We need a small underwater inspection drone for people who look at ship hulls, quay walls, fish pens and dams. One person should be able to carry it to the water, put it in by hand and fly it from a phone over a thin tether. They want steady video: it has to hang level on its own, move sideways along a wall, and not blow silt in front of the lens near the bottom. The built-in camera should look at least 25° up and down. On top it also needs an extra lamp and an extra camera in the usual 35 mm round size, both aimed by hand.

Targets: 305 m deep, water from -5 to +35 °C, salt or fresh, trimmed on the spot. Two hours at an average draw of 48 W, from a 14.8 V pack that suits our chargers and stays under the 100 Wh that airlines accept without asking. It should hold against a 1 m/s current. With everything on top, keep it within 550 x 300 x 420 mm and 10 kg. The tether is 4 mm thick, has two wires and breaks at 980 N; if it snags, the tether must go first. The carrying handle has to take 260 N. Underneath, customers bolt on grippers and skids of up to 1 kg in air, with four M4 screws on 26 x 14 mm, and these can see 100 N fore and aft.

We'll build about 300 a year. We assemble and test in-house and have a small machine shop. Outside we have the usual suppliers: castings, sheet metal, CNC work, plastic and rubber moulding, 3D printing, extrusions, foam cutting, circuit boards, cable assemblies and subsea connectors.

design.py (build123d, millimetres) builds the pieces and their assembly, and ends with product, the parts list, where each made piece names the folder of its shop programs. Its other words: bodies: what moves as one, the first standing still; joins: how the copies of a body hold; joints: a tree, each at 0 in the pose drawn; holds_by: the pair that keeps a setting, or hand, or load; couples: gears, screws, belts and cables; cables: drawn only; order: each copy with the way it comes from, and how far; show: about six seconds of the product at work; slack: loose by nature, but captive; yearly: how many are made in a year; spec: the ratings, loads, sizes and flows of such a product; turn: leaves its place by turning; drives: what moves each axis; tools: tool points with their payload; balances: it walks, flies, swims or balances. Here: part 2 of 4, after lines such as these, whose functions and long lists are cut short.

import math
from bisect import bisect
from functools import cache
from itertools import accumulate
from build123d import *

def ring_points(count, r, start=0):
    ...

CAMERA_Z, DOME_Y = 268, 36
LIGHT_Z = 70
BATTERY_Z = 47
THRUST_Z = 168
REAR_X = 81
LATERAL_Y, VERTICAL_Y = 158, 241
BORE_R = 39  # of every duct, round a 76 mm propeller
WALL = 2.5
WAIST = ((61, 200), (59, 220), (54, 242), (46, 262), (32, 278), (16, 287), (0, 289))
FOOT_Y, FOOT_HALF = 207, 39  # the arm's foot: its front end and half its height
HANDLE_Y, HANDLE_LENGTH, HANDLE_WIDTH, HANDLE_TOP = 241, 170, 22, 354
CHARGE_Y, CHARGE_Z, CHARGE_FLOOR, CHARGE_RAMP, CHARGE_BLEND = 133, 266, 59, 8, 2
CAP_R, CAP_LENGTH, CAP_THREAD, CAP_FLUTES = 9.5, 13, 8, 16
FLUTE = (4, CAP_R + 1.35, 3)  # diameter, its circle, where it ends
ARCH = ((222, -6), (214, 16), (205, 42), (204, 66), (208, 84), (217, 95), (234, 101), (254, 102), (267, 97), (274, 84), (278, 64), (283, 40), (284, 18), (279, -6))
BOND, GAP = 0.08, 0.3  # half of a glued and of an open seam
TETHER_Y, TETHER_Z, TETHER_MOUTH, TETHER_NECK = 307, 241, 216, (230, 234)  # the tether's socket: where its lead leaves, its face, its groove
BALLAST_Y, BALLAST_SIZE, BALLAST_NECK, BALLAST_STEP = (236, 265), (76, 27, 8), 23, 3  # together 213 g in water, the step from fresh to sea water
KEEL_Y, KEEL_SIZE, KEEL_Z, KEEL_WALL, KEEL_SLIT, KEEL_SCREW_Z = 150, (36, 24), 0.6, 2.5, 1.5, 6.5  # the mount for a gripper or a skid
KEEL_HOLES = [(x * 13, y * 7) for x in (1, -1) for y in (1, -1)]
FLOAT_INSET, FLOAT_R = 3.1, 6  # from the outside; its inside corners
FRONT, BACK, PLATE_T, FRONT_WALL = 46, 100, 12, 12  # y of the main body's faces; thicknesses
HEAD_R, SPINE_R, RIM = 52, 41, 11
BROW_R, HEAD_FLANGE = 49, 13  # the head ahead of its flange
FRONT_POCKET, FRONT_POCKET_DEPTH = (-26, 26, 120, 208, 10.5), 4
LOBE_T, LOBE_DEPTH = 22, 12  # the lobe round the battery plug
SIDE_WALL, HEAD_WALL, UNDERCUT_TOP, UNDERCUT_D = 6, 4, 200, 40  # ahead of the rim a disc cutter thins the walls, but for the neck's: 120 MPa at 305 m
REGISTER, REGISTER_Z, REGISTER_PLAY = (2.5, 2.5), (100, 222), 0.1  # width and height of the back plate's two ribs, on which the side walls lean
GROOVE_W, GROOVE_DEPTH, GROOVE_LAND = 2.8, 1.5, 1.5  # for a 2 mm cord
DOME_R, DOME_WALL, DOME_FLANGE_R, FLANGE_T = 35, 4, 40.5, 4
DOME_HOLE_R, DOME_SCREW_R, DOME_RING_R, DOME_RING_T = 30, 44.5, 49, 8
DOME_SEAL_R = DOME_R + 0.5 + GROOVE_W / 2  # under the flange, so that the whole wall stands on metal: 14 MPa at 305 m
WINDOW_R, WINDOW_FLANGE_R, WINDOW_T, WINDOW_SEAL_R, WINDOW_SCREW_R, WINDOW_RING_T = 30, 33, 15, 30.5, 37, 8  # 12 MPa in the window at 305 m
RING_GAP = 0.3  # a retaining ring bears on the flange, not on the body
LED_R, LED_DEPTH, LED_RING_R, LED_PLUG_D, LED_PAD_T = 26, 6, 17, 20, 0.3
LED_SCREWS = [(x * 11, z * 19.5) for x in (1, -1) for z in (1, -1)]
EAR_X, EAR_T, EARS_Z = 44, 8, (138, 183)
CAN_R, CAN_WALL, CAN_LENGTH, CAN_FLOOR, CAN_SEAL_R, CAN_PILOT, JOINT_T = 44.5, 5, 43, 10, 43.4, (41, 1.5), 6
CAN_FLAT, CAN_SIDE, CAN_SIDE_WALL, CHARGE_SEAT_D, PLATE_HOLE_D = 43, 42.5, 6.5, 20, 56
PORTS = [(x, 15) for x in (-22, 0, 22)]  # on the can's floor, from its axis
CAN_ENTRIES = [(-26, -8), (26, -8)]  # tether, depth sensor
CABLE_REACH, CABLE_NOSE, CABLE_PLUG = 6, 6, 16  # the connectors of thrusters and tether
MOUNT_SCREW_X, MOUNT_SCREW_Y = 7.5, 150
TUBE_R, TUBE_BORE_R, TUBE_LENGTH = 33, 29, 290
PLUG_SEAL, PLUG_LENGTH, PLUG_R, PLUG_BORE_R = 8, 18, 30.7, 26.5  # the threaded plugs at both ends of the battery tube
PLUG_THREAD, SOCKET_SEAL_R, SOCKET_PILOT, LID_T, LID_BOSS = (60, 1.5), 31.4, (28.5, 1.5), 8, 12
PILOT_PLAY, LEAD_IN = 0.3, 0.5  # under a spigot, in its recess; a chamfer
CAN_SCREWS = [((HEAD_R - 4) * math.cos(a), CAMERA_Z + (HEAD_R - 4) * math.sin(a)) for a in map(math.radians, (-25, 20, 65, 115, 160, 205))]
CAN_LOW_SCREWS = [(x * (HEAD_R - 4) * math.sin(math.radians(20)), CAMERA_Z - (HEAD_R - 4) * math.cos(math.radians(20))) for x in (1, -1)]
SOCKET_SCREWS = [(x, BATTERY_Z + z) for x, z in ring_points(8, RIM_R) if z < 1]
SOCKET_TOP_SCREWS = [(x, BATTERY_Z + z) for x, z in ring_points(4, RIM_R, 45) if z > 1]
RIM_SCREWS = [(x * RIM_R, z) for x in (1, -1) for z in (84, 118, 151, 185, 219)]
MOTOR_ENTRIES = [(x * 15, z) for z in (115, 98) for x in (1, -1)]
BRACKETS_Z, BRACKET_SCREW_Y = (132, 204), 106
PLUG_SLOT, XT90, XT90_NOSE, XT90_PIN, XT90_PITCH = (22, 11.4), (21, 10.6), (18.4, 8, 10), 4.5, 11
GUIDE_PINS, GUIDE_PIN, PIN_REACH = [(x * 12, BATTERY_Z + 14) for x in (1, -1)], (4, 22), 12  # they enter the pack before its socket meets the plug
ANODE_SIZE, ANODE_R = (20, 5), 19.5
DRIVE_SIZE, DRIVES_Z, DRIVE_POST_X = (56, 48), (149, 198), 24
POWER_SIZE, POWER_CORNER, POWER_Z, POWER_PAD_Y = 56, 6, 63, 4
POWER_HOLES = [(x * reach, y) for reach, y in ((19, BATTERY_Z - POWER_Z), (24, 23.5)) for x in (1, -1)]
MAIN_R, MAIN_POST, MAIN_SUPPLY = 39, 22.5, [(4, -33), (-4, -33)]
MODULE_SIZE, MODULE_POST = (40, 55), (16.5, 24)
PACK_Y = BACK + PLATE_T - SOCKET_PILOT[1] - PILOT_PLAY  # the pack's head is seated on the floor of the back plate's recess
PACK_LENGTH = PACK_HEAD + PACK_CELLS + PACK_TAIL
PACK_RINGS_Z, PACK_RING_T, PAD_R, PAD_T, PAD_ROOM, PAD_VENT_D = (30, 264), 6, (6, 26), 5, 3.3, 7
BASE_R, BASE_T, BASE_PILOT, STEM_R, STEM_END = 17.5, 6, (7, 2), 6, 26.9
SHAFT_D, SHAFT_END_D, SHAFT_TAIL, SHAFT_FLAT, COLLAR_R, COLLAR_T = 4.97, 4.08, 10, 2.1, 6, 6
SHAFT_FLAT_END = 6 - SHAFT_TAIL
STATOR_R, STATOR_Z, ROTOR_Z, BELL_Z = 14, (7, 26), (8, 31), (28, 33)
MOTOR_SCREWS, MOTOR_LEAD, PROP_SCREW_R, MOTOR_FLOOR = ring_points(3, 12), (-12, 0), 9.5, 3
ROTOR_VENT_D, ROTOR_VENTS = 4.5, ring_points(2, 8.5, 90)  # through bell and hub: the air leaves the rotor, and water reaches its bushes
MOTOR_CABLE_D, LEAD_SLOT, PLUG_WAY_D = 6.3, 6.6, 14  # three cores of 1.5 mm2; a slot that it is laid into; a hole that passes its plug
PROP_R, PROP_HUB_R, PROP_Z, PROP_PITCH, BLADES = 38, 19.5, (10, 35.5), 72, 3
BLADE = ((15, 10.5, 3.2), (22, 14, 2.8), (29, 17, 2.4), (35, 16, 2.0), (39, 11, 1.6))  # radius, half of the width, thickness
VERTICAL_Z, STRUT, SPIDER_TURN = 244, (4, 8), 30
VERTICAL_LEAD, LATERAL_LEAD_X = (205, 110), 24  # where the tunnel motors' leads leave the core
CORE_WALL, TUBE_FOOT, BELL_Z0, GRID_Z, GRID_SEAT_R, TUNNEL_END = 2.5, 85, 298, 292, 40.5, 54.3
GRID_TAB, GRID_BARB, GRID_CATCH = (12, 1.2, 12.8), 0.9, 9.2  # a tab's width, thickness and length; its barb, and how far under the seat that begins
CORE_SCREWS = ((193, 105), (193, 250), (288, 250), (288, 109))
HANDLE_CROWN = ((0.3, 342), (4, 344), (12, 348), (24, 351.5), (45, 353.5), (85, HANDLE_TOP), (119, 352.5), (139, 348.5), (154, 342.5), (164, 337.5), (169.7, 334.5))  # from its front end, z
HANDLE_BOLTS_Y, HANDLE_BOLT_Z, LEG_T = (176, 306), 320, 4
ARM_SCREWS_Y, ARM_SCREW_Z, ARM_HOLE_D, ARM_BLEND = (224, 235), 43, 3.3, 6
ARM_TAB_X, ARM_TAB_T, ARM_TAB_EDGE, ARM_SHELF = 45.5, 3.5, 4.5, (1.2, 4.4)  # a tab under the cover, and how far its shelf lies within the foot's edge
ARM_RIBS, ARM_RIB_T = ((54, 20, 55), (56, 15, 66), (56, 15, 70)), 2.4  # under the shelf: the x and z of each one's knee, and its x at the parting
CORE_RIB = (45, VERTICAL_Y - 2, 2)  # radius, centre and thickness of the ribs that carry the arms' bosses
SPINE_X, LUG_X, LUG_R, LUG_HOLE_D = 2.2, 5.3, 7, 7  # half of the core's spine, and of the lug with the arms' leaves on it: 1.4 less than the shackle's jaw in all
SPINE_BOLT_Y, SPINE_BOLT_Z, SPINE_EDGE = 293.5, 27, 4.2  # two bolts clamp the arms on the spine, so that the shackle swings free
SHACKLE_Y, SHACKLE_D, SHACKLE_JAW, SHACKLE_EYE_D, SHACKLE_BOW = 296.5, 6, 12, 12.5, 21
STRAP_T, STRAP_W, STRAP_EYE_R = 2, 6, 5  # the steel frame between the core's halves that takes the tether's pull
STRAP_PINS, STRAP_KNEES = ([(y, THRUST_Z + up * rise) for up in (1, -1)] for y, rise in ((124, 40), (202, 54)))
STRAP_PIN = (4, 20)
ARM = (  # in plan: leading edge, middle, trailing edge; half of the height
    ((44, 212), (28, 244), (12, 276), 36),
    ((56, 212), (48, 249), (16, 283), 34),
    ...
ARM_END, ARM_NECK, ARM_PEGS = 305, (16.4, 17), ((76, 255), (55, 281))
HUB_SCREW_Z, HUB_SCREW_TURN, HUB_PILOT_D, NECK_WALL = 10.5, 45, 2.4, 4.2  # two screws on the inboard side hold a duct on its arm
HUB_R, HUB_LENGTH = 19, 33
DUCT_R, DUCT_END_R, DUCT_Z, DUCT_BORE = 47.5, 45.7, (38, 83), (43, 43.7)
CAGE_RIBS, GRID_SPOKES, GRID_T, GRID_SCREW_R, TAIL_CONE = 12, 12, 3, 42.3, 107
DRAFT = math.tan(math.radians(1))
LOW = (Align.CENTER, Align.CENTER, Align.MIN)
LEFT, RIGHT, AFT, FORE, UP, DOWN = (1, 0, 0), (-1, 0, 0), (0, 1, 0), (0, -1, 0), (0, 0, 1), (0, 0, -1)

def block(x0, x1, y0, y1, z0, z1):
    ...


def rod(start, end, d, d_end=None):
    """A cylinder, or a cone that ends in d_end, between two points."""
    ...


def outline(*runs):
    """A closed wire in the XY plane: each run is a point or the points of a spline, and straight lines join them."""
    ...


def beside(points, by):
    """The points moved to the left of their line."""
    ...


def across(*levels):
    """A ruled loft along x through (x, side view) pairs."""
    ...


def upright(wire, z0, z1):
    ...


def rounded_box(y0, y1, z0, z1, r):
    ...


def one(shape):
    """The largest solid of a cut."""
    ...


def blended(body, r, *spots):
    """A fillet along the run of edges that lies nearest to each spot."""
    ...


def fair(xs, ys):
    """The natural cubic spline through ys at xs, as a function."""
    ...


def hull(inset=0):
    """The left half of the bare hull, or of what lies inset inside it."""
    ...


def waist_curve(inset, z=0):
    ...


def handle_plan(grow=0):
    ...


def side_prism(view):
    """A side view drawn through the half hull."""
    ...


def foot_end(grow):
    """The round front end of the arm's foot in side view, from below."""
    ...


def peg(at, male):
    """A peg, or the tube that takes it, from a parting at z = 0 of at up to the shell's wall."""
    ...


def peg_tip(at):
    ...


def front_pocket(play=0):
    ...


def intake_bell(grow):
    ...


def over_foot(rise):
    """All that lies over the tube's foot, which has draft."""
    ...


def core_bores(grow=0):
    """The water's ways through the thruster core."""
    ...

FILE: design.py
def web(view, x0=0, x1=CORE_WALL):
    return Solid.extrude(Face(Plane.YZ.offset(x0) * view), (x1 - x0, 0, 0))


@cache
def strap_view(play=0):
    """A triangle from the shackle's eye, and two legs that pass over and under the tunnel; in (y, z)."""
    eye = (SHACKLE_Y, THRUST_Z)
    bars = [STRAP_KNEES, *((knee, end) for knee, pin in zip(STRAP_KNEES, STRAP_PINS) for end in (eye, pin))]
    with BuildSketch() as view:
        for a, b in bars:
            with Locations(Pos((a[0] + b[0]) / 2, (a[1] + b[1]) / 2) * Rot(Z=math.degrees(math.atan2(b[1] - a[1], b[0] - a[0])))):
                Rectangle(math.dist(a, b), STRAP_W + 2 * play)
        with Locations(*STRAP_PINS, *STRAP_KNEES):
            Circle(STRAP_EYE_R + play)
        with Locations(eye):
            Circle(LUG_R + play)
    return view.face()


def make_strap():
    """Flat in (y, z): it leads the tether's pull past both tubes to the brackets on the pressure hull."""
    with BuildPart() as strap:
        extrude(strap_view(), STRAP_T, dir=UP)
        add(bore(STRAP_PIN[0] + 0.15, 0, STRAP_T, STRAP_PINS) + bore(SHACKLE_D + 0.3, 0, STRAP_T, [(SHACKLE_Y, THRUST_Z)]), mode=Mode.SUBTRACT)
    return strap.part


def tether_seat():
    return rod((0, TETHER_Y, TETHER_NECK[0] - 1), (0, TETHER_Y, TETHER_NECK[1] + 1), 10.2)


def core_notches():
    """The sockets of the two motor spiders, the strap's bed with its pins' holes, and the seat of the tether's socket."""
    (width, height), reach = STRUT, BORE_R + CORE_WALL + 0.1
    half, level = width / 2 + 0.1, (VERTICAL_Z - height - 0.1, VERTICAL_Z + 0.1)
    vertical = [block(-1, half, VERTICAL_Y - reach, VERTICAL_Y + reach, *level), block(30, 50, VERTICAL_Y - half, VERTICAL_Y + half, *level)]
    lateral = [Pos(0, LATERAL_Y, THRUST_Z) * Rot(X=SPIDER_TURN + turn) * block(-1, height / 2 + 0.1, -reach - 0.5, reach + 0.5, -half, half) for turn in (0, 90)]
    bed = Solid.extrude(Plane.YZ.offset(-1) * strap_view(0.4), (1 + STRAP_T / 2 + 0.05, 0, 0))
    pins = [rod((-1, y, z), (STRAP_PIN[1] / 2 + 0.3, y, z), STRAP_PIN[0] + 0.1) for y, z in STRAP_PINS]
    return [*vertical, *lateral, bed, *pins, tether_seat()]


def spine_view(front):
    """The fin in the notch with the shackle's lug, in y and the height over the thrusters' axis."""
    rear, top = SPINE_BOLT_Y + SPINE_EDGE, SPINE_BOLT_Z + SPINE_EDGE
    with BuildSketch() as view:
        Polygon((front, -top), (rear, -top), (rear + top * DRAFT, 0), (rear, top), (front, top), align=None)
        fillet(view.vertices().filter_by(lambda v: v.X > front + 1 and abs(v.Y) > 1), SPINE_EDGE - 0.2)
        with Locations((SHACKLE_Y, 0)):
            Circle(LUG_R)
    return view.face().outer_wire()


def core_spine(front):
    """Its flank follows the draft of the arms' leaves."""
    top = FOOT_HALF - GAP
    with BuildPart() as spine:
        add([web(rounded_box(front, WAIST[-1][1] - 0.3, -top, top, 0.5), x1=LUG_X), web(spine_view(front + 1), x1=LUG_X)])
        add([room := arm_room(335, 0), room.mirror(Plane.XY)], mode=Mode.SUBTRACT)
    return Pos(Z=THRUST_Z) * spine.solid()


def arm_bosses(z):
    """Two bosses for an arm's tab, on a rib round the tube."""
    r, centre, thick = CORE_RIB
    wedge = across(*((x, rounded_box(150, 330, z - half, z + half, 0.1)) for x, half in ((0, thick / 2 + r * DRAFT / 2), (r + 1, thick / 2))))
    return [rod((0, centre, z - 5), (0, centre, z + 5), 2 * r) & wedge, *(rod((30, y, z), (ARM_TAB_X, y, z), 7.6, 7.2) for y in ARM_SCREWS_Y)]


@cache
def bare_core():
    """Half of the vertical tube with its intake bell, and half of the lateral tunnel."""
    outer, axis = BORE_R + CORE_WALL, lambda z: (0, VERTICAL_Y, z)
    front, rear = VERTICAL_Y - outer, VERTICAL_Y + outer
    foot = BACK + PLATE_T + 4.5
    with BuildPart() as core:
        add(intake_bell(CORE_WALL) & hull(FLOAT_INSET))
        add(upright(handle_plan(GAP), 328.5, 360), mode=Mode.SUBTRACT)
        add(rod(axis(TUBE_FOOT - 2), axis(BELL_Z0 + 1), 2 * outer) & over_foot(0))
        add(rod(axis(GRID_Z - GRID_TAB[2] - 2.4), axis(BELL_Z0 + 0.5), 2 * outer + 2))
        add(rod((-1, LATERAL_Y, THRUST_Z), (TUNNEL_END, LATERAL_Y, THRUST_Z), 2 * outer + 1, 2 * outer - 0.1))
        add([web(rounded_box(front - 12, front + 1, 100, 260, 3)), web(rounded_box(rear - 1, rear + 10, 103, 115, 3)), web(rounded_box(rear - 1, rear + 10, 226, 288, 3))])
        add(core_spine(rear - 1))
        for z in BRACKETS_Z:  # brackets to the back plate's edge
            add(across((0, rounded_box(foot, foot + 3.2, z - 7.4, z + 7.4, 0.2)), (SPINE_R + 3, rounded_box(foot - 0.4, foot + 2.4, z - 7, z + 7, 0.2))))
            add(across((0, rounded_box(foot + 1, LATERAL_Y - 14, z - 1.4, z + 1.4, 0.2)), (SPINE_R + 2, rounded_box(foot + 1, LATERAL_Y - 14, z - 0.9, z + 0.9, 0.2))))
            add(web(rounded_box(BRACKET_SCREW_Y - 6, foot + 2, z - 6.8, z + 6.8, 2), SPINE_R, SPINE_R + 3))
        add([rod((0, y, z), (STRAP_PIN[1] / 2 + 2.5, y, z), 8.2, 7.9) for y, z in STRAP_PINS])
        add(across(*((x, rounded_box(rear + 6, TETHER_Y + 8.5 - lean, TETHER_NECK[0] + 0.1 + lean, TETHER_NECK[1] - 0.1 - lean, 0.5)) for x, lean in ((0, 0), (8.5, 0.15)))))
        for y, way in zip(HANDLE_BOLTS_Y, (1, -1)):
            add(web(rounded_box(*sorted((y - 8 * way, y + 22 * way)), HANDLE_BOLT_Z - 8, HANDLE_BOLT_Z + 8, 4), LEG_T / 2, LEG_T / 2 + 3))
        for z in (THRUST_Z - ARM_SCREW_Z, THRUST_Z + ARM_SCREW_Z):
            add(arm_bosses(z))
            add([rod((30, y, z), (ARM_TAB_X, y, z), 2.1, 2.4) for y in ARM_SCREWS_Y], mode=Mode.SUBTRACT)
        add([block(-90, 0, 0, 500, 0, 400), *core_bores()], mode=Mode.SUBTRACT)
        add(side_prism(outline(ARCH)), mode=Mode.SUBTRACT)
        add(core_notches(), mode=Mode.SUBTRACT)
        holes = [(BRACKET_SCREW_Y, z, 4.5) for z in BRACKETS_Z] + [(y, HANDLE_BOLT_Z, 5.5) for y in HANDLE_BOLTS_Y] + [(SHACKLE_Y, THRUST_Z, LUG_HOLE_D)]
        holes += [(SPINE_BOLT_Y, THRUST_Z + up * SPINE_BOLT_Z, 3.4) for up in (1, -1)]
        add([rod((-1, y, z), (50 if y < 120 else 9, y, z), d) for y, z, d in holes], mode=Mode.SUBTRACT)
    return one(core.part)


def vertical_lead_way():
    """Passes the vertical motor's plug."""
    y, z = VERTICAL_LEAD
    return across(*((x, rounded_box(y - 10 - lean, y + 8 + lean, z - 7.2 - lean, z + 7.2 + lean, 4)) for x, lean in ((7, 0), (45, 0.7))))


def core_half(left):
    with BuildPart() as core:
        add(bare_core())
        for y, z in CORE_SCREWS:
            add(rod((1, y, z), (3.5 if left else 13, y, z), 6.6, 6.3))
            add(rod((-1, y, z), (14, y, z), 3.2 if left else 2.3), mode=Mode.SUBTRACT)
        if not left:
            add(vertical_lead_way(), mode=Mode.SUBTRACT)
    return one(core.part)


def make_left_core():
    with BuildPart() as core:
        add(core_half(True))
        add(rod((LATERAL_LEAD_X, LATERAL_Y, THRUST_Z - BORE_R - 8), (LATERAL_LEAD_X, LATERAL_Y, THRUST_Z - BORE_R + 4), PLUG_WAY_D), mode=Mode.SUBTRACT)  # passes the lateral motor's plug
    return one(core.part)


def make_right_core():
    return core_half(False).mirror(Plane.YZ)


def handle_foot(along):
    """The height of the handle's underside."""
    return 337 - 7.5 * along / HANDLE_LENGTH


def handle_body(inset):
    along, tops = zip(*HANDLE_CROWN)
    sections, ends = [], 0.3 + inset * 1.2
    for k in range(21):
        s = ends + (HANDLE_LENGTH - 2 * ends) * (1 - math.cos(k * math.pi / 20)) / 2
        half = (HANDLE_WIDTH / 2) * (1 - abs(2 * s / HANDLE_LENGTH - 1) ** 5) ** 0.5 - inset - 0.1
        y, low, top = HANDLE_Y - HANDLE_LENGTH / 2 + s, handle_foot(s) - inset, fair(along, tops)(s) - inset
        shoulder = top - min(half * 0.8, (top - low) * 0.7)
        crown = Edge.make_spline([(half - 0.15, y, shoulder), (0, y, top), (0.15 - half, y, shoulder)], tangents=[(-0.03, 0, 1), (-1, 0, 0), (-0.03, 0, -1)])
        sections.append(Wire([crown, *Wire.make_polygon([crown @ 1, (-half, y, low), (half, y, low), crown @ 0], close=False).edges()]))
    return Solid.make_loft(sections)


def handle_arch(grow=0):
    return side_prism(rounded_box(VERTICAL_Y - 51, VERTICAL_Y + 51, 300, 342 + grow, 4)).translate((-40, 0, 0))


def bare_handle():
    legs = []
    for y in HANDLE_BOLTS_Y:
        legs.append(Solid.make_loft([Pos(Z=z) * rounded_box(-LEG_T / 2 - grow, LEG_T / 2 + grow, y - 7 - grow, y + 7 + grow, 0.5) for z, grow in ((HANDLE_BOLT_Z - 7, -0.15), (HANDLE_TOP, 0.26))], ruled=True))
    with BuildPart() as handle:
        add(handle_body(0))
        add(handle_body(2.8), mode=Mode.SUBTRACT)
        add(handle_arch(), mode=Mode.SUBTRACT)
        add([leg & handle_body(1.5).fuse(block(-9, 9, 0, 500, 300, 336.5)) for leg in legs])
        add(upright(rounded_box(-1.5, 1.5, HANDLE_Y - 16, HANDLE_Y + 16, 1.4), 345, 360), mode=Mode.SUBTRACT)  # the slot for a lifting line
    return one(handle.part)


def make_handle():
    with BuildPart() as handle:
        add(bare_handle())
        add([rod((-9, y, HANDLE_BOLT_Z), (9, y, HANDLE_BOLT_Z), 5.5) for y in HANDLE_BOLTS_Y], mode=Mode.SUBTRACT)
    return handle.part


@cache
def arm_strut(inset):
    """The strut's upper half, on the arm's parting plane z = 0."""
    last, sections = len(ARM) - 1, []
    columns = [fair(tuple(range(last + 1)), c) for c in zip(*[(*a, *b, *c, half) for a, b, c, half in ARM])]
    for s in (k / 2 for k in range(2 * last + 1)):
        here = [c(s) for c in columns]
        lead, middle, trail = (Vector(*here[k:k + 2]) for k in (0, 2, 4))
        steep = max(1 - s / 4, 0)  # near the foot the sections cut the wall aslant
        shrink, power = 1 - 2 * inset * (1.05 + 0.6 * steep) / (trail - lead).length, 2.4 - 0.4 * (s / last) ** 2
        points = []
        for j in range(13):
            u, v = (math.copysign(abs(c) ** (2 / power), c) for c in (math.cos(j * math.pi / 12), math.sin(j * math.pi / 12)))
            u *= shrink
            points.append(middle + (lead - trail) * (u / 2) + ((lead + trail) / 2 - middle) * u * u + Vector(0, 0, v * (here[6] + 1 - inset * (1 + steep)) - 1))
        arch = Edge.make_spline(points, parameters=list(range(13)))
        sections.append(Wire([arch, Edge.make_line(arch @ 1, arch @ 0)]))
    return Solid.make_loft(sections)


def arm_room(end, low=BOND):
    """From the core's spine out to end, with draft on both."""
    return Solid.make_loft([Pos(Z=z) * rounded_box(SPINE_X + z * DRAFT, 130, 150, end - z * DRAFT * 0.7, 1) for z in (low, 70)], ruled=True)


@cache
def arm_foot(inset):
    """The waist as the arm's foot follows it, leaning in by the draft."""
    def plan(more, z):
        curve = waist_curve(inset + more, z)
        corners = [curve @ 1, (-9, (curve @ 1).Y, z), (-9, 190, z), ((curve @ 0).X, 190, z), curve @ 0]
        return Wire([curve, *Wire.make_polygon(corners, close=False).edges()])

    return Solid.make_loft([plan(-0.2, -5 - inset), plan(0.4, 60 + inset)], ruled=True)

def foot_view(inset):
    """The foot in side view, about the arm's parting."""
    top = FOOT_HALF - inset
    return side_prism(outline([(y, z - THRUST_Z) for y, z in foot_end(-inset)], (320, top), (320, -top)))


@cache
def arm_skin():
    """The strut, blended into its foot."""
    _, middle, _, half = ARM[1]
    return blended(one(arm_strut(0).fuse(arm_foot(0))), ARM_BLEND, (*middle, half))


@cache
def arm_bracket():
    """The tab with its shelf along the foot's edge, and the ribs that tie the shelf into the strut."""
    (front, rear), (top, under) = (y + way * ARM_TAB_EDGE for y, way in zip(ARM_SCREWS_Y, (-1, 1))), ARM_SHELF
    lean = lambda z: (ARM_SCREW_Z - z) * DRAFT
    tab = [Pos(Z=z) * rounded_box(ARM_TAB_X - lean(z), ARM_TAB_X + ARM_TAB_T + lean(z), front - lean(z), rear + lean(z), 0.4) for z in (25, ARM_SCREW_Z + 4)]
    inside = one(arm_strut(WALL / 2).fuse(arm_foot(WALL / 2))) & foot_view(top + 0.5)
    with BuildPart() as bracket:
        add(block(ARM_TAB_X - 0.4, 70, front - 0.4, rear + 0.4, 0, FOOT_HALF) & foot_view(top) & arm_foot(WALL / 2))
        add(Solid.make_loft(tab, ruled=True))
        add(foot_view(under), mode=Mode.SUBTRACT)
        for y, (x, z, low) in zip((front + 1, (front + rear) / 2, rear - 1), ARM_RIBS):
            blade = Solid.make_loft([Pos(Z=level) * rounded_box(0, 99, y - half, y + half, 0.1) for level in (0, FOOT_HALF) for half in [(ARM_RIB_T - (FOOT_HALF - level) * DRAFT) / 2]], ruled=True)
            view = outline((ARM_TAB_X, FOOT_HALF), (ARM_TAB_X + 0.2, 29), (x, z), (low, 1), (95, 1), (95, FOOT_HALF))
            add(Solid.extrude(Face(Plane.XZ * view), (0, 300, 0)) & blade & inside)
    return bracket.part


@cache
def bare_arm_shell(male):
    neck_r, neck_length = ARM_NECK
    upper, pegs = arm_room(335), [Pos(x, y, BOND) for x, y in ARM_PEGS]
    leaf = Solid.make_loft([Pos(Z=z) * rounded_box(0, LUG_X - z * DRAFT, 280, 310, 1) for z in (-9, FOOT_HALF)], ruled=True)
    with BuildPart() as shell:
        add(arm_skin() & foot_view(GAP).fuse(block(60, 130, 240, 330, -9, FOOT_HALF - GAP)) & arm_room(ARM_END))
        add(rod((REAR_X, ARM_END - 3, 0), (REAR_X, ARM_END + neck_length, 0), 2 * neck_r - 0.25, 2 * neck_r - 0.95) & upper)
        add(side_prism(spine_view(WAIST[-1][1] - 1.5)) & leaf & upper)
        add((arm_strut(WALL) & arm_room(ARM_END - WALL, -3)).cut(*(peg(at, male) for at in pegs)), mode=Mode.SUBTRACT)
        add(rod((REAR_X, ARM_END - 6, 0), (REAR_X, ARM_END + 20, 0), 2 * (neck_r - NECK_WALL)), mode=Mode.SUBTRACT)
        add(arm_foot(WALL), mode=Mode.SUBTRACT)
        add(arm_bracket())
        add(rod((0, SHACKLE_Y, 0), (9, SHACKLE_Y, 0), LUG_HOLE_D), mode=Mode.SUBTRACT)
        if male:
            add([peg_tip(at) for at in pegs])
    return one(shell.part)


def neck_point(r):
    """On the axis of a duct's screw, in the arm shell."""
    turn = math.radians(HUB_SCREW_TURN)
    return (REAR_X - r * math.cos(turn), ARM_END + HUB_SCREW_Z, r * math.sin(turn))


def drilled_arm_shell(male):
    with BuildPart() as shell:
        add(bare_arm_shell(male))
        add([rod((40, y, ARM_SCREW_Z), (55, y, ARM_SCREW_Z), ARM_HOLE_D) for y in ARM_SCREWS_Y], mode=Mode.SUBTRACT)
        add([rod((0, SPINE_BOLT_Y, SPINE_BOLT_Z), (9, SPINE_BOLT_Y, SPINE_BOLT_Z), ARM_HOLE_D), rod(neck_point(ARM_NECK[0] - NECK_WALL - 1), neck_point(HUB_R), HUB_PILOT_D)], mode=Mode.SUBTRACT)
    return one(shell.part)


def make_arm_shell():
    """The upper shell of the left arm, with the pegs; turned over, it is the lower one of the right arm."""
    return drilled_arm_shell(True)


def make_mirrored_arm_shell():
    return drilled_arm_shell(False).mirror(Plane.YZ)


# ---------------------------------------------------------------- ducts, propellers, motors


def turned(*points):
    """A solid of revolution about z through (radius, z) points; a list among them is a spline."""
    with BuildPart() as piece:
        with BuildSketch(Plane.XZ):
            add(Face(outline(*points)))
        revolve(axis=Axis.Z)
    return piece.solid()


def bore(d, z0, z1, spots=((0, 0),)):
    return [Solid.make_cylinder(d / 2, z1 - z0, Plane((x, y, z0))) for x, y in spots]


def spokes(view, width, count, start=0, drafted=False):
    """Ribs of one (radius, z) outline round the z axis; drafted ones widen from z = 0 upward."""
    half = width / 2 + 2 * drafted
    rib = Solid.extrude(Face(Plane.XZ.offset(-half) * view), (0, -2 * half, 0))
    if drafted:
        rib &= Solid.make_loft([Pos(Z=z) * rounded_box(0, 90, -width / 2 - z * DRAFT, width / 2 + z * DRAFT, 0.1) for z in (0, 90)], ruled=True)
    return [rib.rotate(Axis.Z, start + 360 * k / count) for k in range(count)]


def wedges(outer, *ends):
    """Four tapered ribs on the diagonals; each end is (z, inner radius, width)."""
    rib = Solid.make_loft([Pos(Z=z) * rounded_box(r, outer, -width / 2, width / 2, 0.3) for z, r, width in ends], ruled=True)
    return [rib.rotate(Axis.Z, 45 + 90 * k) for k in range(4)]


def lead_slot(start, end, z0, z1):
    return upright(rounded_box(end - LEAD_SLOT / 2, start + LEAD_SLOT / 2, -LEAD_SLOT / 2, LEAD_SLOT / 2, LEAD_SLOT / 2 - 0.01), z0, z1)


def motor_holes(floor):
    """The plug goes through the pilot's hole, and its lead aside into the slot."""
    return [*bore(2 * BASE_PILOT[0] + 0.2, floor - 6, floor + 1), *bore(3.4, floor - 6, floor + 1, MOTOR_SCREWS), lead_slot(0, MOTOR_LEAD[0], floor - 6, floor + 1)]


CAGE_LINE = ((HUB_R - 1.2, 8), (27.5, 11.5), (36, 19.5), (42.5, 30), (45.5, DUCT_Z[0] + 2.5))  # the middle of a cage rib


def bare_duct():
    """The rear duct with its intake cage and the hub that carries the motor; z runs aft from the arm's end."""
    (lip, end), (bore0, bore1) = DUCT_Z, DUCT_BORE
    with BuildPart() as duct:
        add(turned((ARM_NECK[0] + 0.06, 0.2), (HUB_R - 0.15, 0.2), (HUB_R, 9), (HUB_R - 0.5, HUB_LENGTH), (0, HUB_LENGTH), (0, HUB_LENGTH - MOTOR_FLOOR), (ARM_NECK[0] - 0.48, HUB_LENGTH - MOTOR_FLOOR)))
        add(turned([(bore0, lip + 2), (bore0 + 0.6, lip + 0.4), (bore0 + 2, lip - 0.2), (DUCT_R - 0.7, lip + 0.5), (DUCT_R, lip + 3)], (DUCT_END_R, end), (bore1, end)))
        add(spokes(outline(beside(CAGE_LINE, -1.9), (bore0 - 0.2, lip + 3), [(bore0 - 0.5, lip - 1), *beside(CAGE_LINE, 2.3)[-2::-1]]), 2.2, CAGE_RIBS, drafted=True))
        add(turned((31.2, 14), (33.6, 16.2), (33.6, 19.1), (31.2, 16.9)))
        add(wedges(bore1 + 0.6, (lip + 3, BORE_R + 0.5, 5.2), (end, BORE_R + 1.2, 4)))  # bosses of the grid's screws
        add([rod((x, y, end - 9), (x, y, end), 1.6, 1.85) for x, y in ring_points(4, GRID_SCREW_R, 45)], mode=Mode.SUBTRACT)
        add(motor_holes(HUB_LENGTH), mode=Mode.SUBTRACT)
    return one(duct.part)


HUB_SCREWS = [Rot(Z=way * HUB_SCREW_TURN) * Location(Plane((HUB_R, 0, HUB_SCREW_Z), x_dir=UP, z_dir=LEFT)) for way in (1, -1)]


def make_duct():
    with BuildPart() as duct:
        add(bare_duct())
        add([at * bore(ARM_HOLE_D, -4, 1)[0] for at in HUB_SCREWS], mode=Mode.SUBTRACT)
    return one(duct.part)


SPOKE_LINE = ((BORE_R + 3.5, DUCT_Z[1] + 1.4), (35, 88.6), (26, 92), (16.5, 93.5))


def make_rear_grid():
    """The duct's liner, its outlet grid and the tail cone."""
    lip, end = DUCT_Z
    with BuildPart() as grid:
        add(turned((BORE_R + 0.5, lip + 6), (BORE_R + 2.6, lip + 3.5), (DUCT_BORE[0] - 0.5, lip + 3.5), (DUCT_BORE[1] - 0.4, end), (DUCT_END_R, end), (DUCT_END_R - 0.2, end + GRID_T), (BORE_R + 0.1, end + GRID_T), (BORE_R, end)))
        add(wedges(DUCT_R, (lip, BORE_R - 1, 5.9), (end, BORE_R - 1, 4.6)), mode=Mode.SUBTRACT)
        add(turned((16, 76), (18, 76), [(18.2, 92), (15, 98), (9, 104), (4, 106.5), (0, TAIL_CONE)], [(0, TAIL_CONE - 2.2), (4, 104.2), (8, 102), (13.2, 96.8), (15.8, 91.5)]))
        add(spokes(outline(beside(SPOKE_LINE, 1.5), beside(SPOKE_LINE, -1.5)[::-1]), 2.4, GRID_SPOKES))
        add(turned((28.8, 88.2), (30.6, 88.2), (30.8, 90), (30.6, 91.8), (28.8, 91.8), (28.6, 90)))
        add(bore(2.5, end - 1, end + 5, ring_points(4, GRID_SCREW_R, 45)), mode=Mode.SUBTRACT)
    return one(grid.part)


def blade_line(r, half):
    """The rise of a blade's chord from its middle to its edge."""
    return PROP_PITCH * math.atan(half / r) / (2 * math.pi)


BLADE_Z = 22


def under_blades():
    """What lies below each blade's chord."""
    sections = []
    for r, half, _ in BLADE:
        y, rise = half + 1, blade_line(r, half) * (half + 1) / half
        sections.append(Wire.make_polygon([(r, -y, BLADE_Z - rise), (r, y, BLADE_Z + rise), (r, y, 0), (r, -y, 0)]))
    return [Solid.make_loft(sections).rotate(Axis.Z, 360 * k / BLADES) for k in range(BLADES)]


@cache
def make_right_propeller():
    """A right-handed propeller whose hub fits over the rotor."""
    sections = []
    for r, half, thick in BLADE:
        rise, edge = blade_line(r, half), 0.45
        ends = [Vector(r, way * half, BLADE_Z + way * rise) for way in (-1, 1)]
        faces = [Edge.make_three_point_arc(ends[0] + (0, 0, up * edge), (r, 0, BLADE_Z + up * thick / 2), ends[1] + (0, 0, up * edge)) for up in (1, -1)]
        sections.append(Wire([*faces, *(Edge.make_line(p + (0, 0, edge), p - (0, 0, edge)) for p in ends)]))
    blade = Solid.make_loft(sections) & Solid.make_cylinder(PROP_R, 50)
    low, top = PROP_Z
    with BuildPart() as propeller:
        add(turned((0, low), (PROP_HUB_R + 0.5, low), (PROP_HUB_R, top - 1.5), (PROP_HUB_R - 1.5, top), (0, top)))
        add([blade.rotate(Axis.Z, 360 * k / BLADES) for k in range(BLADES)])
        add([pad & rod((0, 0, low), (0, 0, top), 2 * PROP_HUB_R + 1.2, 2 * PROP_HUB_R + 2.2) for pad in under_blades()])  # under a blade the draft runs the other way
        add(rod((0, 0, low), (0, 0, BELL_Z[1]), 2 * BASE_R + 0.95, 2 * BASE_R + 0.15), mode=Mode.SUBTRACT)
        add(bore(3.4, low, top, ring_points(2, PROP_SCREW_R)), mode=Mode.SUBTRACT)
        add(bore(ROTOR_VENT_D, low, top, ROTOR_VENTS), mode=Mode.SUBTRACT)
    return one(propeller.part)


def make_left_propeller():
    return make_right_propeller().mirror(Plane.XZ)


def make_spider():
    """Carries a tunnel motor; the ends of its struts are trapped between the core's halves."""
    (width, height), reach = STRUT, BORE_R + CORE_WALL - 0.2
    with BuildPart() as spider:
        with Locations((0, 0, -height)):
            Box(2 * reach, width, height, align=LOW)
            Box(width, 2 * reach, height, align=LOW)
        add(turned((0, 0), (BASE_R + 0.5, 0), (BASE_R + 0.5, -height), (BASE_R - 0.5, -height - 3), (0, -height - 3)))
        add(bore(2 * BASE_R - 3.6, -20, -MOTOR_FLOOR), mode=Mode.SUBTRACT)
        add(motor_holes(0), mode=Mode.SUBTRACT)
    return spider.part


def make_top_grid():
    """Sits on the ledge under the intake bell; four sprung tabs catch in a groove below, and let go at a firm pull."""
    height, (width, thick, length), slide = BELL_Z0 - GRID_Z - 0.4, GRID_TAB, BORE_R - 0.2
    tip, ramp = BORE_R + GRID_BARB, GRID_CATCH + GRID_BARB + 0.2
    tabs = turned((slide - thick, 1), (slide, 1), (slide, -GRID_CATCH), (tip, -ramp), (tip, -ramp - 0.4), (slide, -length), (slide - thick, -length))
    line = [(r * math.cos(a), r * math.sin(a)) for r, a in ((10.5, 0), (19, 0.22), (29, 0.32), (BORE_R - 0.3, 0.33))]
    with BuildPart() as grid:
        add(turned((slide - thick, 0), (GRID_SEAT_R - 0.3, 0), (GRID_SEAT_R - 0.3, height), (slide - thick, height)))
        add([(tabs & block(0, 50, -width / 2, width / 2, -20, 20)).rotate(Axis.Z, 45 + 90 * k) for k in range(4)])
        add(turned((9.5, 1.6), (11, 1.6), (11, height), (9.5, height)))
        vane = upright(outline(beside(line, 0.6), beside(line, -0.6)[::-1]), 1.6, height)
        add([vane.rotate(Axis.Z, 20 * k) for k in range(18)])
    return one(grid.part)


MOTOR_BASE = [(BASE_PILOT[0] - 0.3, -BASE_PILOT[1]), (BASE_PILOT[0], 0.3 - BASE_PILOT[1]), (BASE_PILOT[0], 0), (BASE_R, 0), (BASE_R, BASE_T), (STEM_R + 1.5, BASE_T), (STEM_R + 1.5, STATOR_Z[0]), (STEM_R - 0.02, STATOR_Z[0]), (STEM_R - 0.02, STEM_END - 0.4), (STEM_R - 0.42, STEM_END)]
BUSH_D = 7


def make_motor_base():
    with BuildPart() as base:
        add(turned((BUSH_D / 2, -BASE_PILOT[1]), *MOTOR_BASE, (BUSH_D / 2, STEM_END)))
        add([*bore(3, 0, BASE_T, MOTOR_SCREWS), lead_slot(MOTOR_LEAD[0], -BASE_R - 5, 0, BASE_T)], mode=Mode.SUBTRACT)
    return base.part


ROTOR_BELL = [(BASE_R - 1.42, BELL_Z[0]), (BASE_R - 1.02, BELL_Z[0] + 0.4), (BASE_R - 1.02, ROTOR_Z[1]), (BASE_R, ROTOR_Z[1]), (BASE_R, BELL_Z[1] - 0.5), (BASE_R - 0.5, BELL_Z[1])]


def make_rotor_bell():
    with BuildPart() as bell:
        add(turned((2, BELL_Z[0]), *ROTOR_BELL, (2, BELL_Z[1])))
        add(bore(3, *BELL_Z, ring_points(2, PROP_SCREW_R)), mode=Mode.SUBTRACT)
        add(bore(ROTOR_VENT_D, *BELL_Z, ROTOR_VENTS), mode=Mode.SUBTRACT)
    return bell.part


SHAFT = [(SHAFT_D / 2 - 0.4, -SHAFT_TAIL), (SHAFT_D / 2, 0.4 - SHAFT_TAIL), (SHAFT_D / 2, BELL_Z[0]), (SHAFT_END_D / 2, BELL_Z[0]), (SHAFT_END_D / 2, BELL_Z[1] - 0.5), (SHAFT_END_D / 2 - 0.3, BELL_Z[1] - 0.2)]


def make_shaft():
    with BuildPart() as shaft:
        add(turned((0, SHAFT[0][1]), *SHAFT, (0, SHAFT[-1][1])))
        add(block(SHAFT_FLAT, 3, -3, 3, -SHAFT_TAIL - 1, SHAFT_FLAT_END), mode=Mode.SUBTRACT)  # for the collar's set screw
    return shaft.part


def make_collar():
    with BuildPart() as collar:
        Cylinder(COLLAR_R, COLLAR_T, align=LOW)
        add([*bore(5, 0, COLLAR_T), rod((0, 0, COLLAR_T / 2), (COLLAR_R, 0, COLLAR_T / 2), 3)], mode=Mode.SUBTRACT)
    return collar.part


def make_stator():
    """Nine wound teeth, potted in epoxy."""
    low, top = STATOR_Z
    with BuildPart() as stator:
        add(turned((STEM_R, low), (STEM_R + 2, low), (STATOR_R - 1.5, low + 0.5), (STATOR_R - 0.6, low + 2.5), (STATOR_R - 0.6, top - 2.5), (STATOR_R - 1.5, top - 0.5), (STEM_R + 2, top), (STEM_R, top)))
        add(turned((STATOR_R - 1, low + 2.5), (STATOR_R, low + 2.5), (STATOR_R, top - 2.5), (STATOR_R - 1, top - 2.5)))
        add(spokes(outline((STATOR_R - 0.5, low), (STATOR_R + 1, low), (STATOR_R + 1, top), (STATOR_R - 0.5, top)), 1.6, 9), mode=Mode.SUBTRACT)
    return stator.part


def make_magnet_ring():
    """Twelve magnets in a ring of magnetic stainless steel, sealed in epoxy like the stator."""
    with BuildPart() as ring:
        add(turned((BASE_R - 1, ROTOR_Z[0]), (BASE_R, ROTOR_Z[0]), (BASE_R, ROTOR_Z[1]), (BASE_R - 1, ROTOR_Z[1])))
        with BuildSketch(Plane.XY.offset(STATOR_Z[0] + 2.5)):
            Circle(BASE_R - 0.9)
            Circle(STATOR_R + 0.5, mode=Mode.SUBTRACT)
            with PolarLocations(BASE_R - 2.2, 12):
                Rectangle(3, 1.4, mode=Mode.SUBTRACT)
        extrude(amount=STATOR_Z[1] - STATOR_Z[0] - 5)
    return ring.part


def make_bush():
    return turned((2.515, 1), (5.5, 1), (5.5, 0), (BUSH_D / 2, 0), (BUSH_D / 2, -3.5), (BUSH_D / 2 - 0.3, -4), (2.515, -4))


# ---------------------------------------------------------------- pressure hull


def keyhole(inset, low, head=HEAD_R):
    """The main body's outline in (x, z), or a line inset from it, with its lower end about the height low."""
    with BuildSketch() as sketch:
        with Locations((0, CAMERA_Z)):
            Circle(head - inset)
        with Locations((0, (CAMERA_Z + low) / 2)):
            SlotCenterToCenter(CAMERA_Z - low, 2 * (SPINE_R - inset), rotation=90)
        fillet(sketch.vertices().filter_by(lambda v: 200 < v.Y < CAMERA_Z - 5), 12 + inset)
    return sketch.face()


def eared():
    """The outline at the front, with the ears of the front cover."""
    with BuildSketch() as sketch:
        add(keyhole(0, LIGHT_Z, BROW_R))
        with Locations(*[(0, z) for z in EARS_Z]):
            SlotCenterToCenter(2 * EAR_X + 1, 9)
        fillet(sketch.vertices().filter_by(lambda v: abs(abs(v.X) - SPINE_R) < 0.01 and 120 < v.Y < 200), 3.4)
    return sketch.face()


def groove_line():
    return keyhole(RIM - GROOVE_LAND - GROOVE_W / 2, BATTERY_Z)


def annulus(r, z0, z1, y=0):
    """An O-ring's groove about the radius r."""
    return Pos(0, y) * turned((r - GROOVE_W / 2, z0), (r + GROOVE_W / 2, z0), (r + GROOVE_W / 2, z1), (r - GROOVE_W / 2, z1))


def about(z, spots):
    return [(x, z + y) for x, y in spots]


def tapped(spots, face, way, thread, d=3):
    """Blind tapped holes from a face: the thread, then the rest of the drilled hole and its point."""
    core, deep = {3: 2.5, 4: 3.3, 6: 5}[d], thread + d / 2
    hole = turned((0, 0), (d / 2, 0), (d / 2, way * thread), (core / 2, way * thread), (core / 2, way * deep), (0, way * (deep + core * 0.18)))
    return [Pos(x, y, face) * hole for x, y in spots]


BODY_T, SHORT_THREAD, LONG_THREAD = BACK - FRONT, 7, 9
DOME_SCREWS, WINDOW_SCREWS = ring_points(6, DOME_SCREW_R), ring_points(6, WINDOW_SCREW_R)
EAR_HOLES = [(x * EAR_X, z) for x in (1, -1) for z in EARS_Z]


def undercut_paths():
    """The ways of the disc cutter's centre: round the spine, and over the head."""
    spine = Pos(0, (LIGHT_Z + UNDERCUT_TOP) / 2) * SlotCenterToCenter(UNDERCUT_TOP - LIGHT_Z, 2 * (SPINE_R - SIDE_WALL) - UNDERCUT_D, rotation=90, mode=Mode.PRIVATE)
    return spine.face(), Edge.make_circle(BROW_R - HEAD_WALL - UNDERCUT_D / 2, Plane((0, CAMERA_Z, 0)), -10, 190)


def undercuts():
    with BuildSketch(Plane.XY.offset(LOBE_DEPTH)) as room:
        spine, head = undercut_paths()
        offset(spine, UNDERCUT_D / 2)
        SlotArc(head, UNDERCUT_D)
    return room.sketch


def make_main_body():
    """x across, y up, z forward from the rear face."""
    pocket = BODY_T - FRONT_WALL
    with BuildPart() as body:
        extrude(keyhole(0, LIGHT_Z, BROW_R), BODY_T)
        extrude(keyhole(0, BATTERY_Z, BROW_R), LOBE_T)
        extrude(keyhole(0, BATTERY_Z), HEAD_FLANGE)
        extrude(Pos(Z=BODY_T - EAR_T) * eared(), EAR_T)
        extrude(keyhole(RIM, LIGHT_Z), pocket, mode=Mode.SUBTRACT)
        extrude(Pos(Z=BODY_T) * front_pocket(), FRONT_POCKET_DEPTH, dir=DOWN, mode=Mode.SUBTRACT)
        extrude(keyhole(RIM, BATTERY_Z), LOBE_DEPTH, mode=Mode.SUBTRACT)
        extrude(undercuts(), pocket - LOBE_DEPTH, dir=UP, mode=Mode.SUBTRACT)
        extrude(keyhole(RIM - GROOVE_LAND - GROOVE_W, BATTERY_Z) - keyhole(RIM - GROOVE_LAND, BATTERY_Z), GROOVE_DEPTH, mode=Mode.SUBTRACT)
        add(bore(2 * DOME_HOLE_R, 0, BODY_T, [(0, CAMERA_Z)]) + bore(LED_PLUG_D, 0, BODY_T, [(0, LIGHT_Z)]), mode=Mode.SUBTRACT)
        add(bore(2 * LED_R + 1, BODY_T - LED_DEPTH, BODY_T, [(0, LIGHT_Z)]), mode=Mode.SUBTRACT)
        add([annulus(r, BODY_T - GROOVE_DEPTH, BODY_T, z) for r, z in ((DOME_SEAL_R, CAMERA_Z), (WINDOW_SEAL_R, LIGHT_Z))], mode=Mode.SUBTRACT)
        add(tapped(about(CAMERA_Z, DOME_SCREWS) + about(LIGHT_Z, WINDOW_SCREWS), BODY_T, -1, SHORT_THREAD), mode=Mode.SUBTRACT)
        add(tapped(CAN_SCREWS + SOCKET_SCREWS + RIM_SCREWS, 0, 1, LONG_THREAD), mode=Mode.SUBTRACT)
        add(bore(3, pocket, BODY_T, about(LIGHT_Z, LED_SCREWS)) + bore(3.2, BODY_T - EAR_T, BODY_T, EAR_HOLES), mode=Mode.SUBTRACT)
    return body.part


MAIN_POSTS = [(x * MAIN_POST, CAMERA_Z + z * MAIN_POST) for x in (1, -1) for z in (1, -1)]
MODULE_POSTS = [(x * MODULE_POST[0], z * MODULE_POST[1]) for x in (1, -1) for z in (1, -1)]
DRIVE_POSTS = [(x * DRIVE_POST_X, z) for z in DRIVES_Z for x in (1, -1)]
POWER_POSTS = about(POWER_Z, POWER_HOLES)
PIN_HOLE_D, EDGE_THREAD, POST_THREAD, ANODE_THREAD = 3.97, 10.5, 6.5, 6
REGISTER_X = SPINE_R - RIM - REGISTER_PLAY


def plug_slot():
    return Face(rounded_box(-PLUG_SLOT[0] / 2, PLUG_SLOT[0] / 2, BATTERY_Z - PLUG_SLOT[1] / 2, BATTERY_Z + PLUG_SLOT[1] / 2, 3.5))


def make_back_plate():
    """Closes the main body and carries the boards, the can and the battery tube; z forward from its rear face."""
    with BuildPart() as plate:
        extrude(keyhole(0, BATTERY_Z), PLATE_T)
        width, height = REGISTER
        add([block(*sorted((x * REGISTER_X, x * (REGISTER_X - width))), *REGISTER_Z, PLATE_T, PLATE_T + height) for x in (1, -1)])
        chamfer(plate.faces().group_by(Axis.Z)[-1].edges().filter_by(Axis.Y).filter_by(lambda e: abs(e.center().X) > REGISTER_X - 1), LEAD_IN)
        extrude(plug_slot(), PLATE_T, dir=(0, 0, 1), mode=Mode.SUBTRACT)
        add(bore(PLATE_HOLE_D, 0, PLATE_T, [(0, CAMERA_Z)]), mode=Mode.SUBTRACT)
        add([bore(2 * r + 0.1, 0, depth + PILOT_PLAY, [(0, z)])[0] for (r, depth), z in ((CAN_PILOT, CAMERA_Z), (SOCKET_PILOT, BATTERY_Z))], mode=Mode.SUBTRACT)
        add(bore(3.4, 0, PLATE_T, CAN_SCREWS + SOCKET_SCREWS + RIM_SCREWS), mode=Mode.SUBTRACT)
        add(bore(10, 0, PLATE_T, MOTOR_ENTRIES) + bore(3, 0, PLATE_T, MAIN_POSTS + POWER_POSTS[:2]) + bore(PIN_HOLE_D, 0, PLATE_T, GUIDE_PINS), mode=Mode.SUBTRACT)
        add(tapped(CAN_LOW_SCREWS + SOCKET_TOP_SCREWS, 0, 1, SHORT_THREAD) + tapped(DRIVE_POSTS + POWER_POSTS[2:], PLATE_T, -1, SHORT_THREAD), mode=Mode.SUBTRACT)
        for x in (1, -1):
            for z in BRACKETS_Z:
                add(Pos(x * SPINE_R, z, BACK + PLATE_T - BRACKET_SCREW_Y) * Rot(Y=-90 * x) * tapped([(0, 0)], 0, 1, EDGE_THREAD, 4)[0], mode=Mode.SUBTRACT)
    return plate.part


def seal_face(r):
    """A flange's face with its O-ring groove, from the inside out."""
    return [(r - GROOVE_W / 2, 0), (r - GROOVE_W / 2, GROOVE_DEPTH), (r + GROOVE_W / 2, GROOVE_DEPTH), (r + GROOVE_W / 2, 0)]


CAN_BORE_R = CAN_R - CAN_WALL
CAN_OUTSIDE = [(HEAD_R, 0), (HEAD_R, JOINT_T), (CAN_R, JOINT_T), (CAN_R, CAN_LENGTH - 1), (CAN_R - 1, CAN_LENGTH)]
CAN_HOLES = [(x, CAMERA_Z - z) for x, z in CAN_SCREWS + CAN_LOW_SCREWS]
CAN_Y = BACK + PLATE_T


def can_room():
    """The bore, with a flat that thickens the wall for the charging socket's thread."""
    with BuildSketch() as room:
        Circle(CAN_BORE_R)
        with Locations((CAN_SIDE_WALL - CAN_SIDE, 0)):
            Rectangle(20, 80, align=(Align.MAX, Align.CENTER), mode=Mode.SUBTRACT)
        fillet(room.vertices().filter_by(lambda v: v.X < 0), 12)
    return room.face()


def make_can():
    """The computer's housing; z aft from its flange, y down."""
    floor, (pilot_r, pilot) = CAN_LENGTH - CAN_FLOOR, CAN_PILOT
    with BuildPart() as can:
        add(turned((0, -pilot), (pilot_r, -pilot), (pilot_r, 0), *seal_face(CAN_SEAL_R), *CAN_OUTSIDE, (0, CAN_LENGTH)))
        extrude(Pos(Z=floor) * can_room(), floor + pilot, dir=DOWN, mode=Mode.SUBTRACT)
        add(tapped(MODULE_POSTS, floor, 1, POST_THREAD), mode=Mode.SUBTRACT)
        add(block(-30, 30, -60, -CAN_FLAT, JOINT_T + 4, CAN_LENGTH), mode=Mode.SUBTRACT)
        at = Plane((-CAN_SIDE, CAMERA_Z - CHARGE_Z, CHARGE_Y - CAN_Y), z_dir=(-1, 0, 0))
        add([at * bore(CHARGE_SEAT_D, 0, 5)[0], at * bore(12, -CAN_SIDE_WALL - 1, 0)[0]], mode=Mode.SUBTRACT)
        add(bore(3.4, 0, JOINT_T, CAN_HOLES) + bore(12, floor, CAN_LENGTH, [(x, -z) for x, z in PORTS]) + bore(10, floor, CAN_LENGTH, [(x, -z) for x, z in CAN_ENTRIES]), mode=Mode.SUBTRACT)
        for x in (1, -1):
            add(Pos(x * MOUNT_SCREW_X, -CAN_FLAT, MOUNT_SCREW_Y - CAN_Y) * Rot(X=-90) * tapped([(0, 0)], 0, 1, LONG_THREAD)[0], mode=Mode.SUBTRACT)
    return can.part


PLUG_GROOVE = (2.6, PLUG_R + 0.05 - 1.55)  # where it starts from the shoulder, and its root


def plug_outside():
    """A plug from its shoulder at z = 0: O-ring, relief, thread."""
    start, root = PLUG_GROOVE
    thread = PLUG_THREAD[0] / 2
    seal = [(PLUG_R, 0), (PLUG_R, start), (root, start), (root, start + GROOVE_W), (PLUG_R, start + GROOVE_W), (PLUG_R, PLUG_SEAL - 1)]
    return seal + [(thread - 1.2, PLUG_SEAL - 1), (thread - 1.2, PLUG_SEAL + 2), (thread, PLUG_SEAL + 2), (thread, PLUG_LENGTH - 1), (thread - 1, PLUG_LENGTH)]


SOCKET_HOLES = [(x, BATTERY_Z - z) for x, z in SOCKET_SCREWS + SOCKET_TOP_SCREWS]

def make_battery_socket():
    """The flange that the battery tube is screwed onto; z aft, y down."""
    pilot_r, pilot = SOCKET_PILOT
    plug = [(r, JOINT_T + z) for r, z in plug_outside()]
    with BuildPart() as socket:
        add(turned((PLUG_BORE_R, -pilot), (pilot_r, -pilot), (pilot_r, 0), *seal_face(SOCKET_SEAL_R), (SPINE_R, 0), (SPINE_R, JOINT_T), *plug, (PLUG_BORE_R, JOINT_T + PLUG_LENGTH)))
        add(bore(3.4, 0, JOINT_T, SOCKET_HOLES), mode=Mode.SUBTRACT)
    return socket.part


TUBE_MOUTH = [(PLUG_R + 0.55, 0), (PLUG_R + 0.05, 1.5), (PLUG_R + 0.05, PLUG_SEAL)]
TUBE_Y, TUBE_RELIEF = CAN_Y + JOINT_T, (PLUG_LENGTH + 1, PLUG_LENGTH + 5, PLUG_THREAD[0] / 2 + 0.2)  # the relief's start, end and root


def make_battery_tube():
    thread, (start, end, root) = PLUG_THREAD[0] / 2, TUBE_RELIEF
    mouth = TUBE_MOUTH + [(thread, PLUG_SEAL), (thread, start), (root, start), (root, end), (TUBE_BORE_R, end)]
    return turned((TUBE_R, 0), *mouth, *[(r, TUBE_LENGTH - z) for r, z in mouth[::-1]], (TUBE_R, TUBE_LENGTH))


LID_Y = TUBE_Y + TUBE_LENGTH
LID_FLOOR, LID_PINS, LID_THREAD, VALVE_R = LID_Y - PACK_Y - PACK_LENGTH - PAD_ROOM, ring_points(2, 22), 13, 18.5
LID_OUTSIDE = [(7.5, -LID_T - LID_BOSS), (8, 0.5 - LID_T - LID_BOSS), (8, -LID_T), (TUBE_R - 1, -LID_T), (TUBE_R, 1 - LID_T), (TUBE_R, 0)]


def make_battery_lid():
    """Turned with a pin spanner; its boss takes the battery cover's thumb screw. z forward from the shoulder."""
    with BuildPart() as lid:
        add(turned((0, -LID_T - LID_BOSS), *LID_OUTSIDE, *plug_outside(), (PLUG_BORE_R, PLUG_LENGTH), (PLUG_BORE_R, LID_FLOOR), (0, LID_FLOOR)))
        add(bore(5, -LID_T, 5 - LID_T, LID_PINS) + bore(10, -LID_T, LID_FLOOR, [(0, VALVE_R)]) + tapped([(0, 0)], -LID_T - LID_BOSS, 1, LID_THREAD, 6), mode=Mode.SUBTRACT)
        add(tapped([(0, -ANODE_R)], -LID_T, 1, ANODE_THREAD), mode=Mode.SUBTRACT)
    return lid.part


def make_anode():
    d, thick = ANODE_SIZE
    return turned((1.7, 0), (d / 2, 0), (d / 2, thick - 1), (d / 2 - 1, thick), (1.7, thick))


KEEL_BORE_R, KEEL_THREAD = TUBE_R + 0.03, 9


def keel_view():
    """The keel mount's outline about the battery tube's axis."""
    with BuildSketch() as view:
        Circle(TUBE_R + KEEL_WALL)
        with Locations((0, KEEL_Z - BATTERY_Z)):
            Rectangle(KEEL_SIZE[0], 20, align=(Align.CENTER, Align.MIN))
        fillet(view.vertices().filter_by(lambda v: KEEL_Z - BATTERY_Z + 1 < v.Y < -1), 5.5)
    return view.face()


def make_keel_mount():
    """Clamped round the battery tube; four M4 threads look out through the keel. z forward from its middle."""
    (width, length), foot = KEEL_SIZE, KEEL_Z - BATTERY_Z
    screw = lambda x: (x, KEEL_SCREW_Z - BATTERY_Z, 0)
    with BuildPart() as mount:
        extrude(keel_view(), length / 2, both=True)
        add([*bore(2 * KEEL_BORE_R, -length, length), block(-KEEL_SLIT / 2, KEEL_SLIT / 2, foot - 1, 0, -length, length)], mode=Mode.SUBTRACT)
        add([rod(screw(0), screw(width), 4.5), rod(screw(0), screw(-width), 4)], mode=Mode.SUBTRACT)
        add([Pos(x, foot, z) * Rot(X=-90) * tapped([(0, 0)], 0, 1, KEEL_THREAD, 4)[0] for x, z in KEEL_HOLES], mode=Mode.SUBTRACT)
    return mount.part


def make_pack_pad():
    """Presses the pack onto its seat, and takes up the scatter of the cells' lengths."""
    inner, outer = PAD_R
    with BuildPart() as pad:
        Cylinder(outer, PAD_T, align=LOW)
        add(bore(2 * inner, 0, PAD_T) + bore(PAD_VENT_D, 0, PAD_T, [(0, VALVE_R)]), mode=Mode.SUBTRACT)
        add(block(-PAD_VENT_D / 2, PAD_VENT_D / 2, VALVE_R, outer + 1, 0, PAD_T), mode=Mode.SUBTRACT)  # opens the relief valve to the tube, past the pack's rim
    return pad.part


def make_dome():
    """z forward from the flange's seat."""
    centre, inner = FRONT - DOME_Y, DOME_R - DOME_WALL
    with BuildPart() as dome:
        with BuildSketch(Plane.XZ):
            with BuildLine():
                Polyline((inner, centre), (inner + 0.2, 0), (DOME_FLANGE_R, 0), (DOME_FLANGE_R - 0.1, FLANGE_T), (DOME_R + 0.1, FLANGE_T), (DOME_R, centre))
                CenterArc((0, centre), DOME_R, 0, 90)
                Line((0, centre + DOME_R), (0, centre + inner))
                CenterArc((0, centre), inner, 0, 90)
            make_face()
        revolve(axis=Axis.Z)
    return dome.part


WINDOW = [(WINDOW_FLANGE_R, 0), (WINDOW_FLANGE_R, FLANGE_T), (WINDOW_R, FLANGE_T), (WINDOW_R, WINDOW_T)]


def make_light_window():
    return turned((0, 0), *WINDOW, (0, WINDOW_T))


def ring_inside(r, flange_r, thick):
    return [(flange_r + 0.2, RING_GAP), (flange_r + 0.2, FLANGE_T), (r + 0.3, FLANGE_T), (r + 0.3, thick)]


def retaining_ring(r, flange_r, outer, thick, screws):
    with BuildPart() as ring:
        add(turned(*ring_inside(r, flange_r, thick), (outer - 0.5, thick), (outer, thick - 0.5), (outer, RING_GAP)))
        add(bore(3.4, 0, thick, screws), mode=Mode.SUBTRACT)
    return ring.part


def make_dome_ring():
    return retaining_ring(DOME_R, DOME_FLANGE_R, DOME_RING_R, DOME_RING_T, DOME_SCREWS)


def make_window_ring():
    return retaining_ring(WINDOW_R, WINDOW_FLANGE_R, SPINE_R, WINDOW_RING_T, WINDOW_SCREWS)


def make_body_seal():
    path = groove_line().outer_wire()
    return Solid.sweep(Face(Wire.make_circle(1, Plane(path @ 0, z_dir=path % 0))), path)


def gland(thread, length, body, reach, nose=None):
    """A sealed bulkhead fitting: thread below z = 0, hexagon and body above."""
    with BuildPart() as fitting:
        add(bore(thread, -length, 0) + bore(body, 0, reach))
        with BuildSketch():
            RegularPolygon(body / 2 + 0.5, 6, major_radius=False)
        extrude(amount=4)
        if nose:
            add(bore(nose[0], reach, reach + nose[1]))
    return fitting.part


def port_plug(length):
    return turned((0, 8), (6, 8), (6, 0), (8.5, 0), (8.5, 11), (6, 12), (4.5, length), (0, length))


def make_cable_plug():
    return turned((0, CABLE_NOSE), (5, CABLE_NOSE), (5, 0), (6.5, 0), (6.5, 9), (5.2, 10), (4.5, CABLE_PLUG), (0, CABLE_PLUG))


def make_tether_socket():
    """An in-line socket whose lead leaves at the side; z down from its face. The core's halves close round its groove."""
    top, (deep, near) = TETHER_MOUTH - TETHER_Z - 4, (TETHER_MOUTH - z for z in TETHER_NECK[::-1])
    return turned((0, top), (5.5, top), (6.5, top + 1), (6.5, deep), (5, deep), (5, near), (6.5, near), (6.5, 0), (5, 0), (5, CABLE_NOSE), (0, CABLE_NOSE))


def make_charging_cap():
    with BuildPart() as cap:
        add(turned((0, CAP_THREAD + 2), (5.5, CAP_THREAD + 2), (5.5, CAP_THREAD), (6, CAP_THREAD), (6, 0), (CAP_R, 0), (CAP_R, CAP_LENGTH - 1), (CAP_R - 1, CAP_LENGTH), (0, CAP_LENGTH)))
        add(bore(FLUTE[0], FLUTE[2], CAP_LENGTH, ring_points(CAP_FLUTES, FLUTE[1])), mode=Mode.SUBTRACT)
    return cap.part


def make_thumb_knob():
    with BuildPart() as knob:
        add(turned((0, 0), (11.5, 0), [(11.5, 4), (10, 8.5), (6, 11.2), (0, 12)]))
        add([block(-15, 15, *sorted((way * 4.6, way * 15)), 5.5, 15) for way in (1, -1)], mode=Mode.SUBTRACT)
        with BuildSketch():
            RegularPolygon(5.1, 6, major_radius=False)
        extrude(amount=4.1, mode=Mode.SUBTRACT)  # for the bolt's head
    return knob.part


BALLAST_Z = 0.4


def ballast_view(play=0):
    """The weight's T section in (y, z)."""
    (_, width, height), neck = BALLAST_SIZE, BALLAST_NECK / 2 + play
    half, step, top = width / 2 + play, BALLAST_STEP - play, height + play
    return outline((-neck, -9 * play), (neck, -9 * play), (neck, step), (half, step), (half, top), (-half, top), (-half, step), (-neck, step))
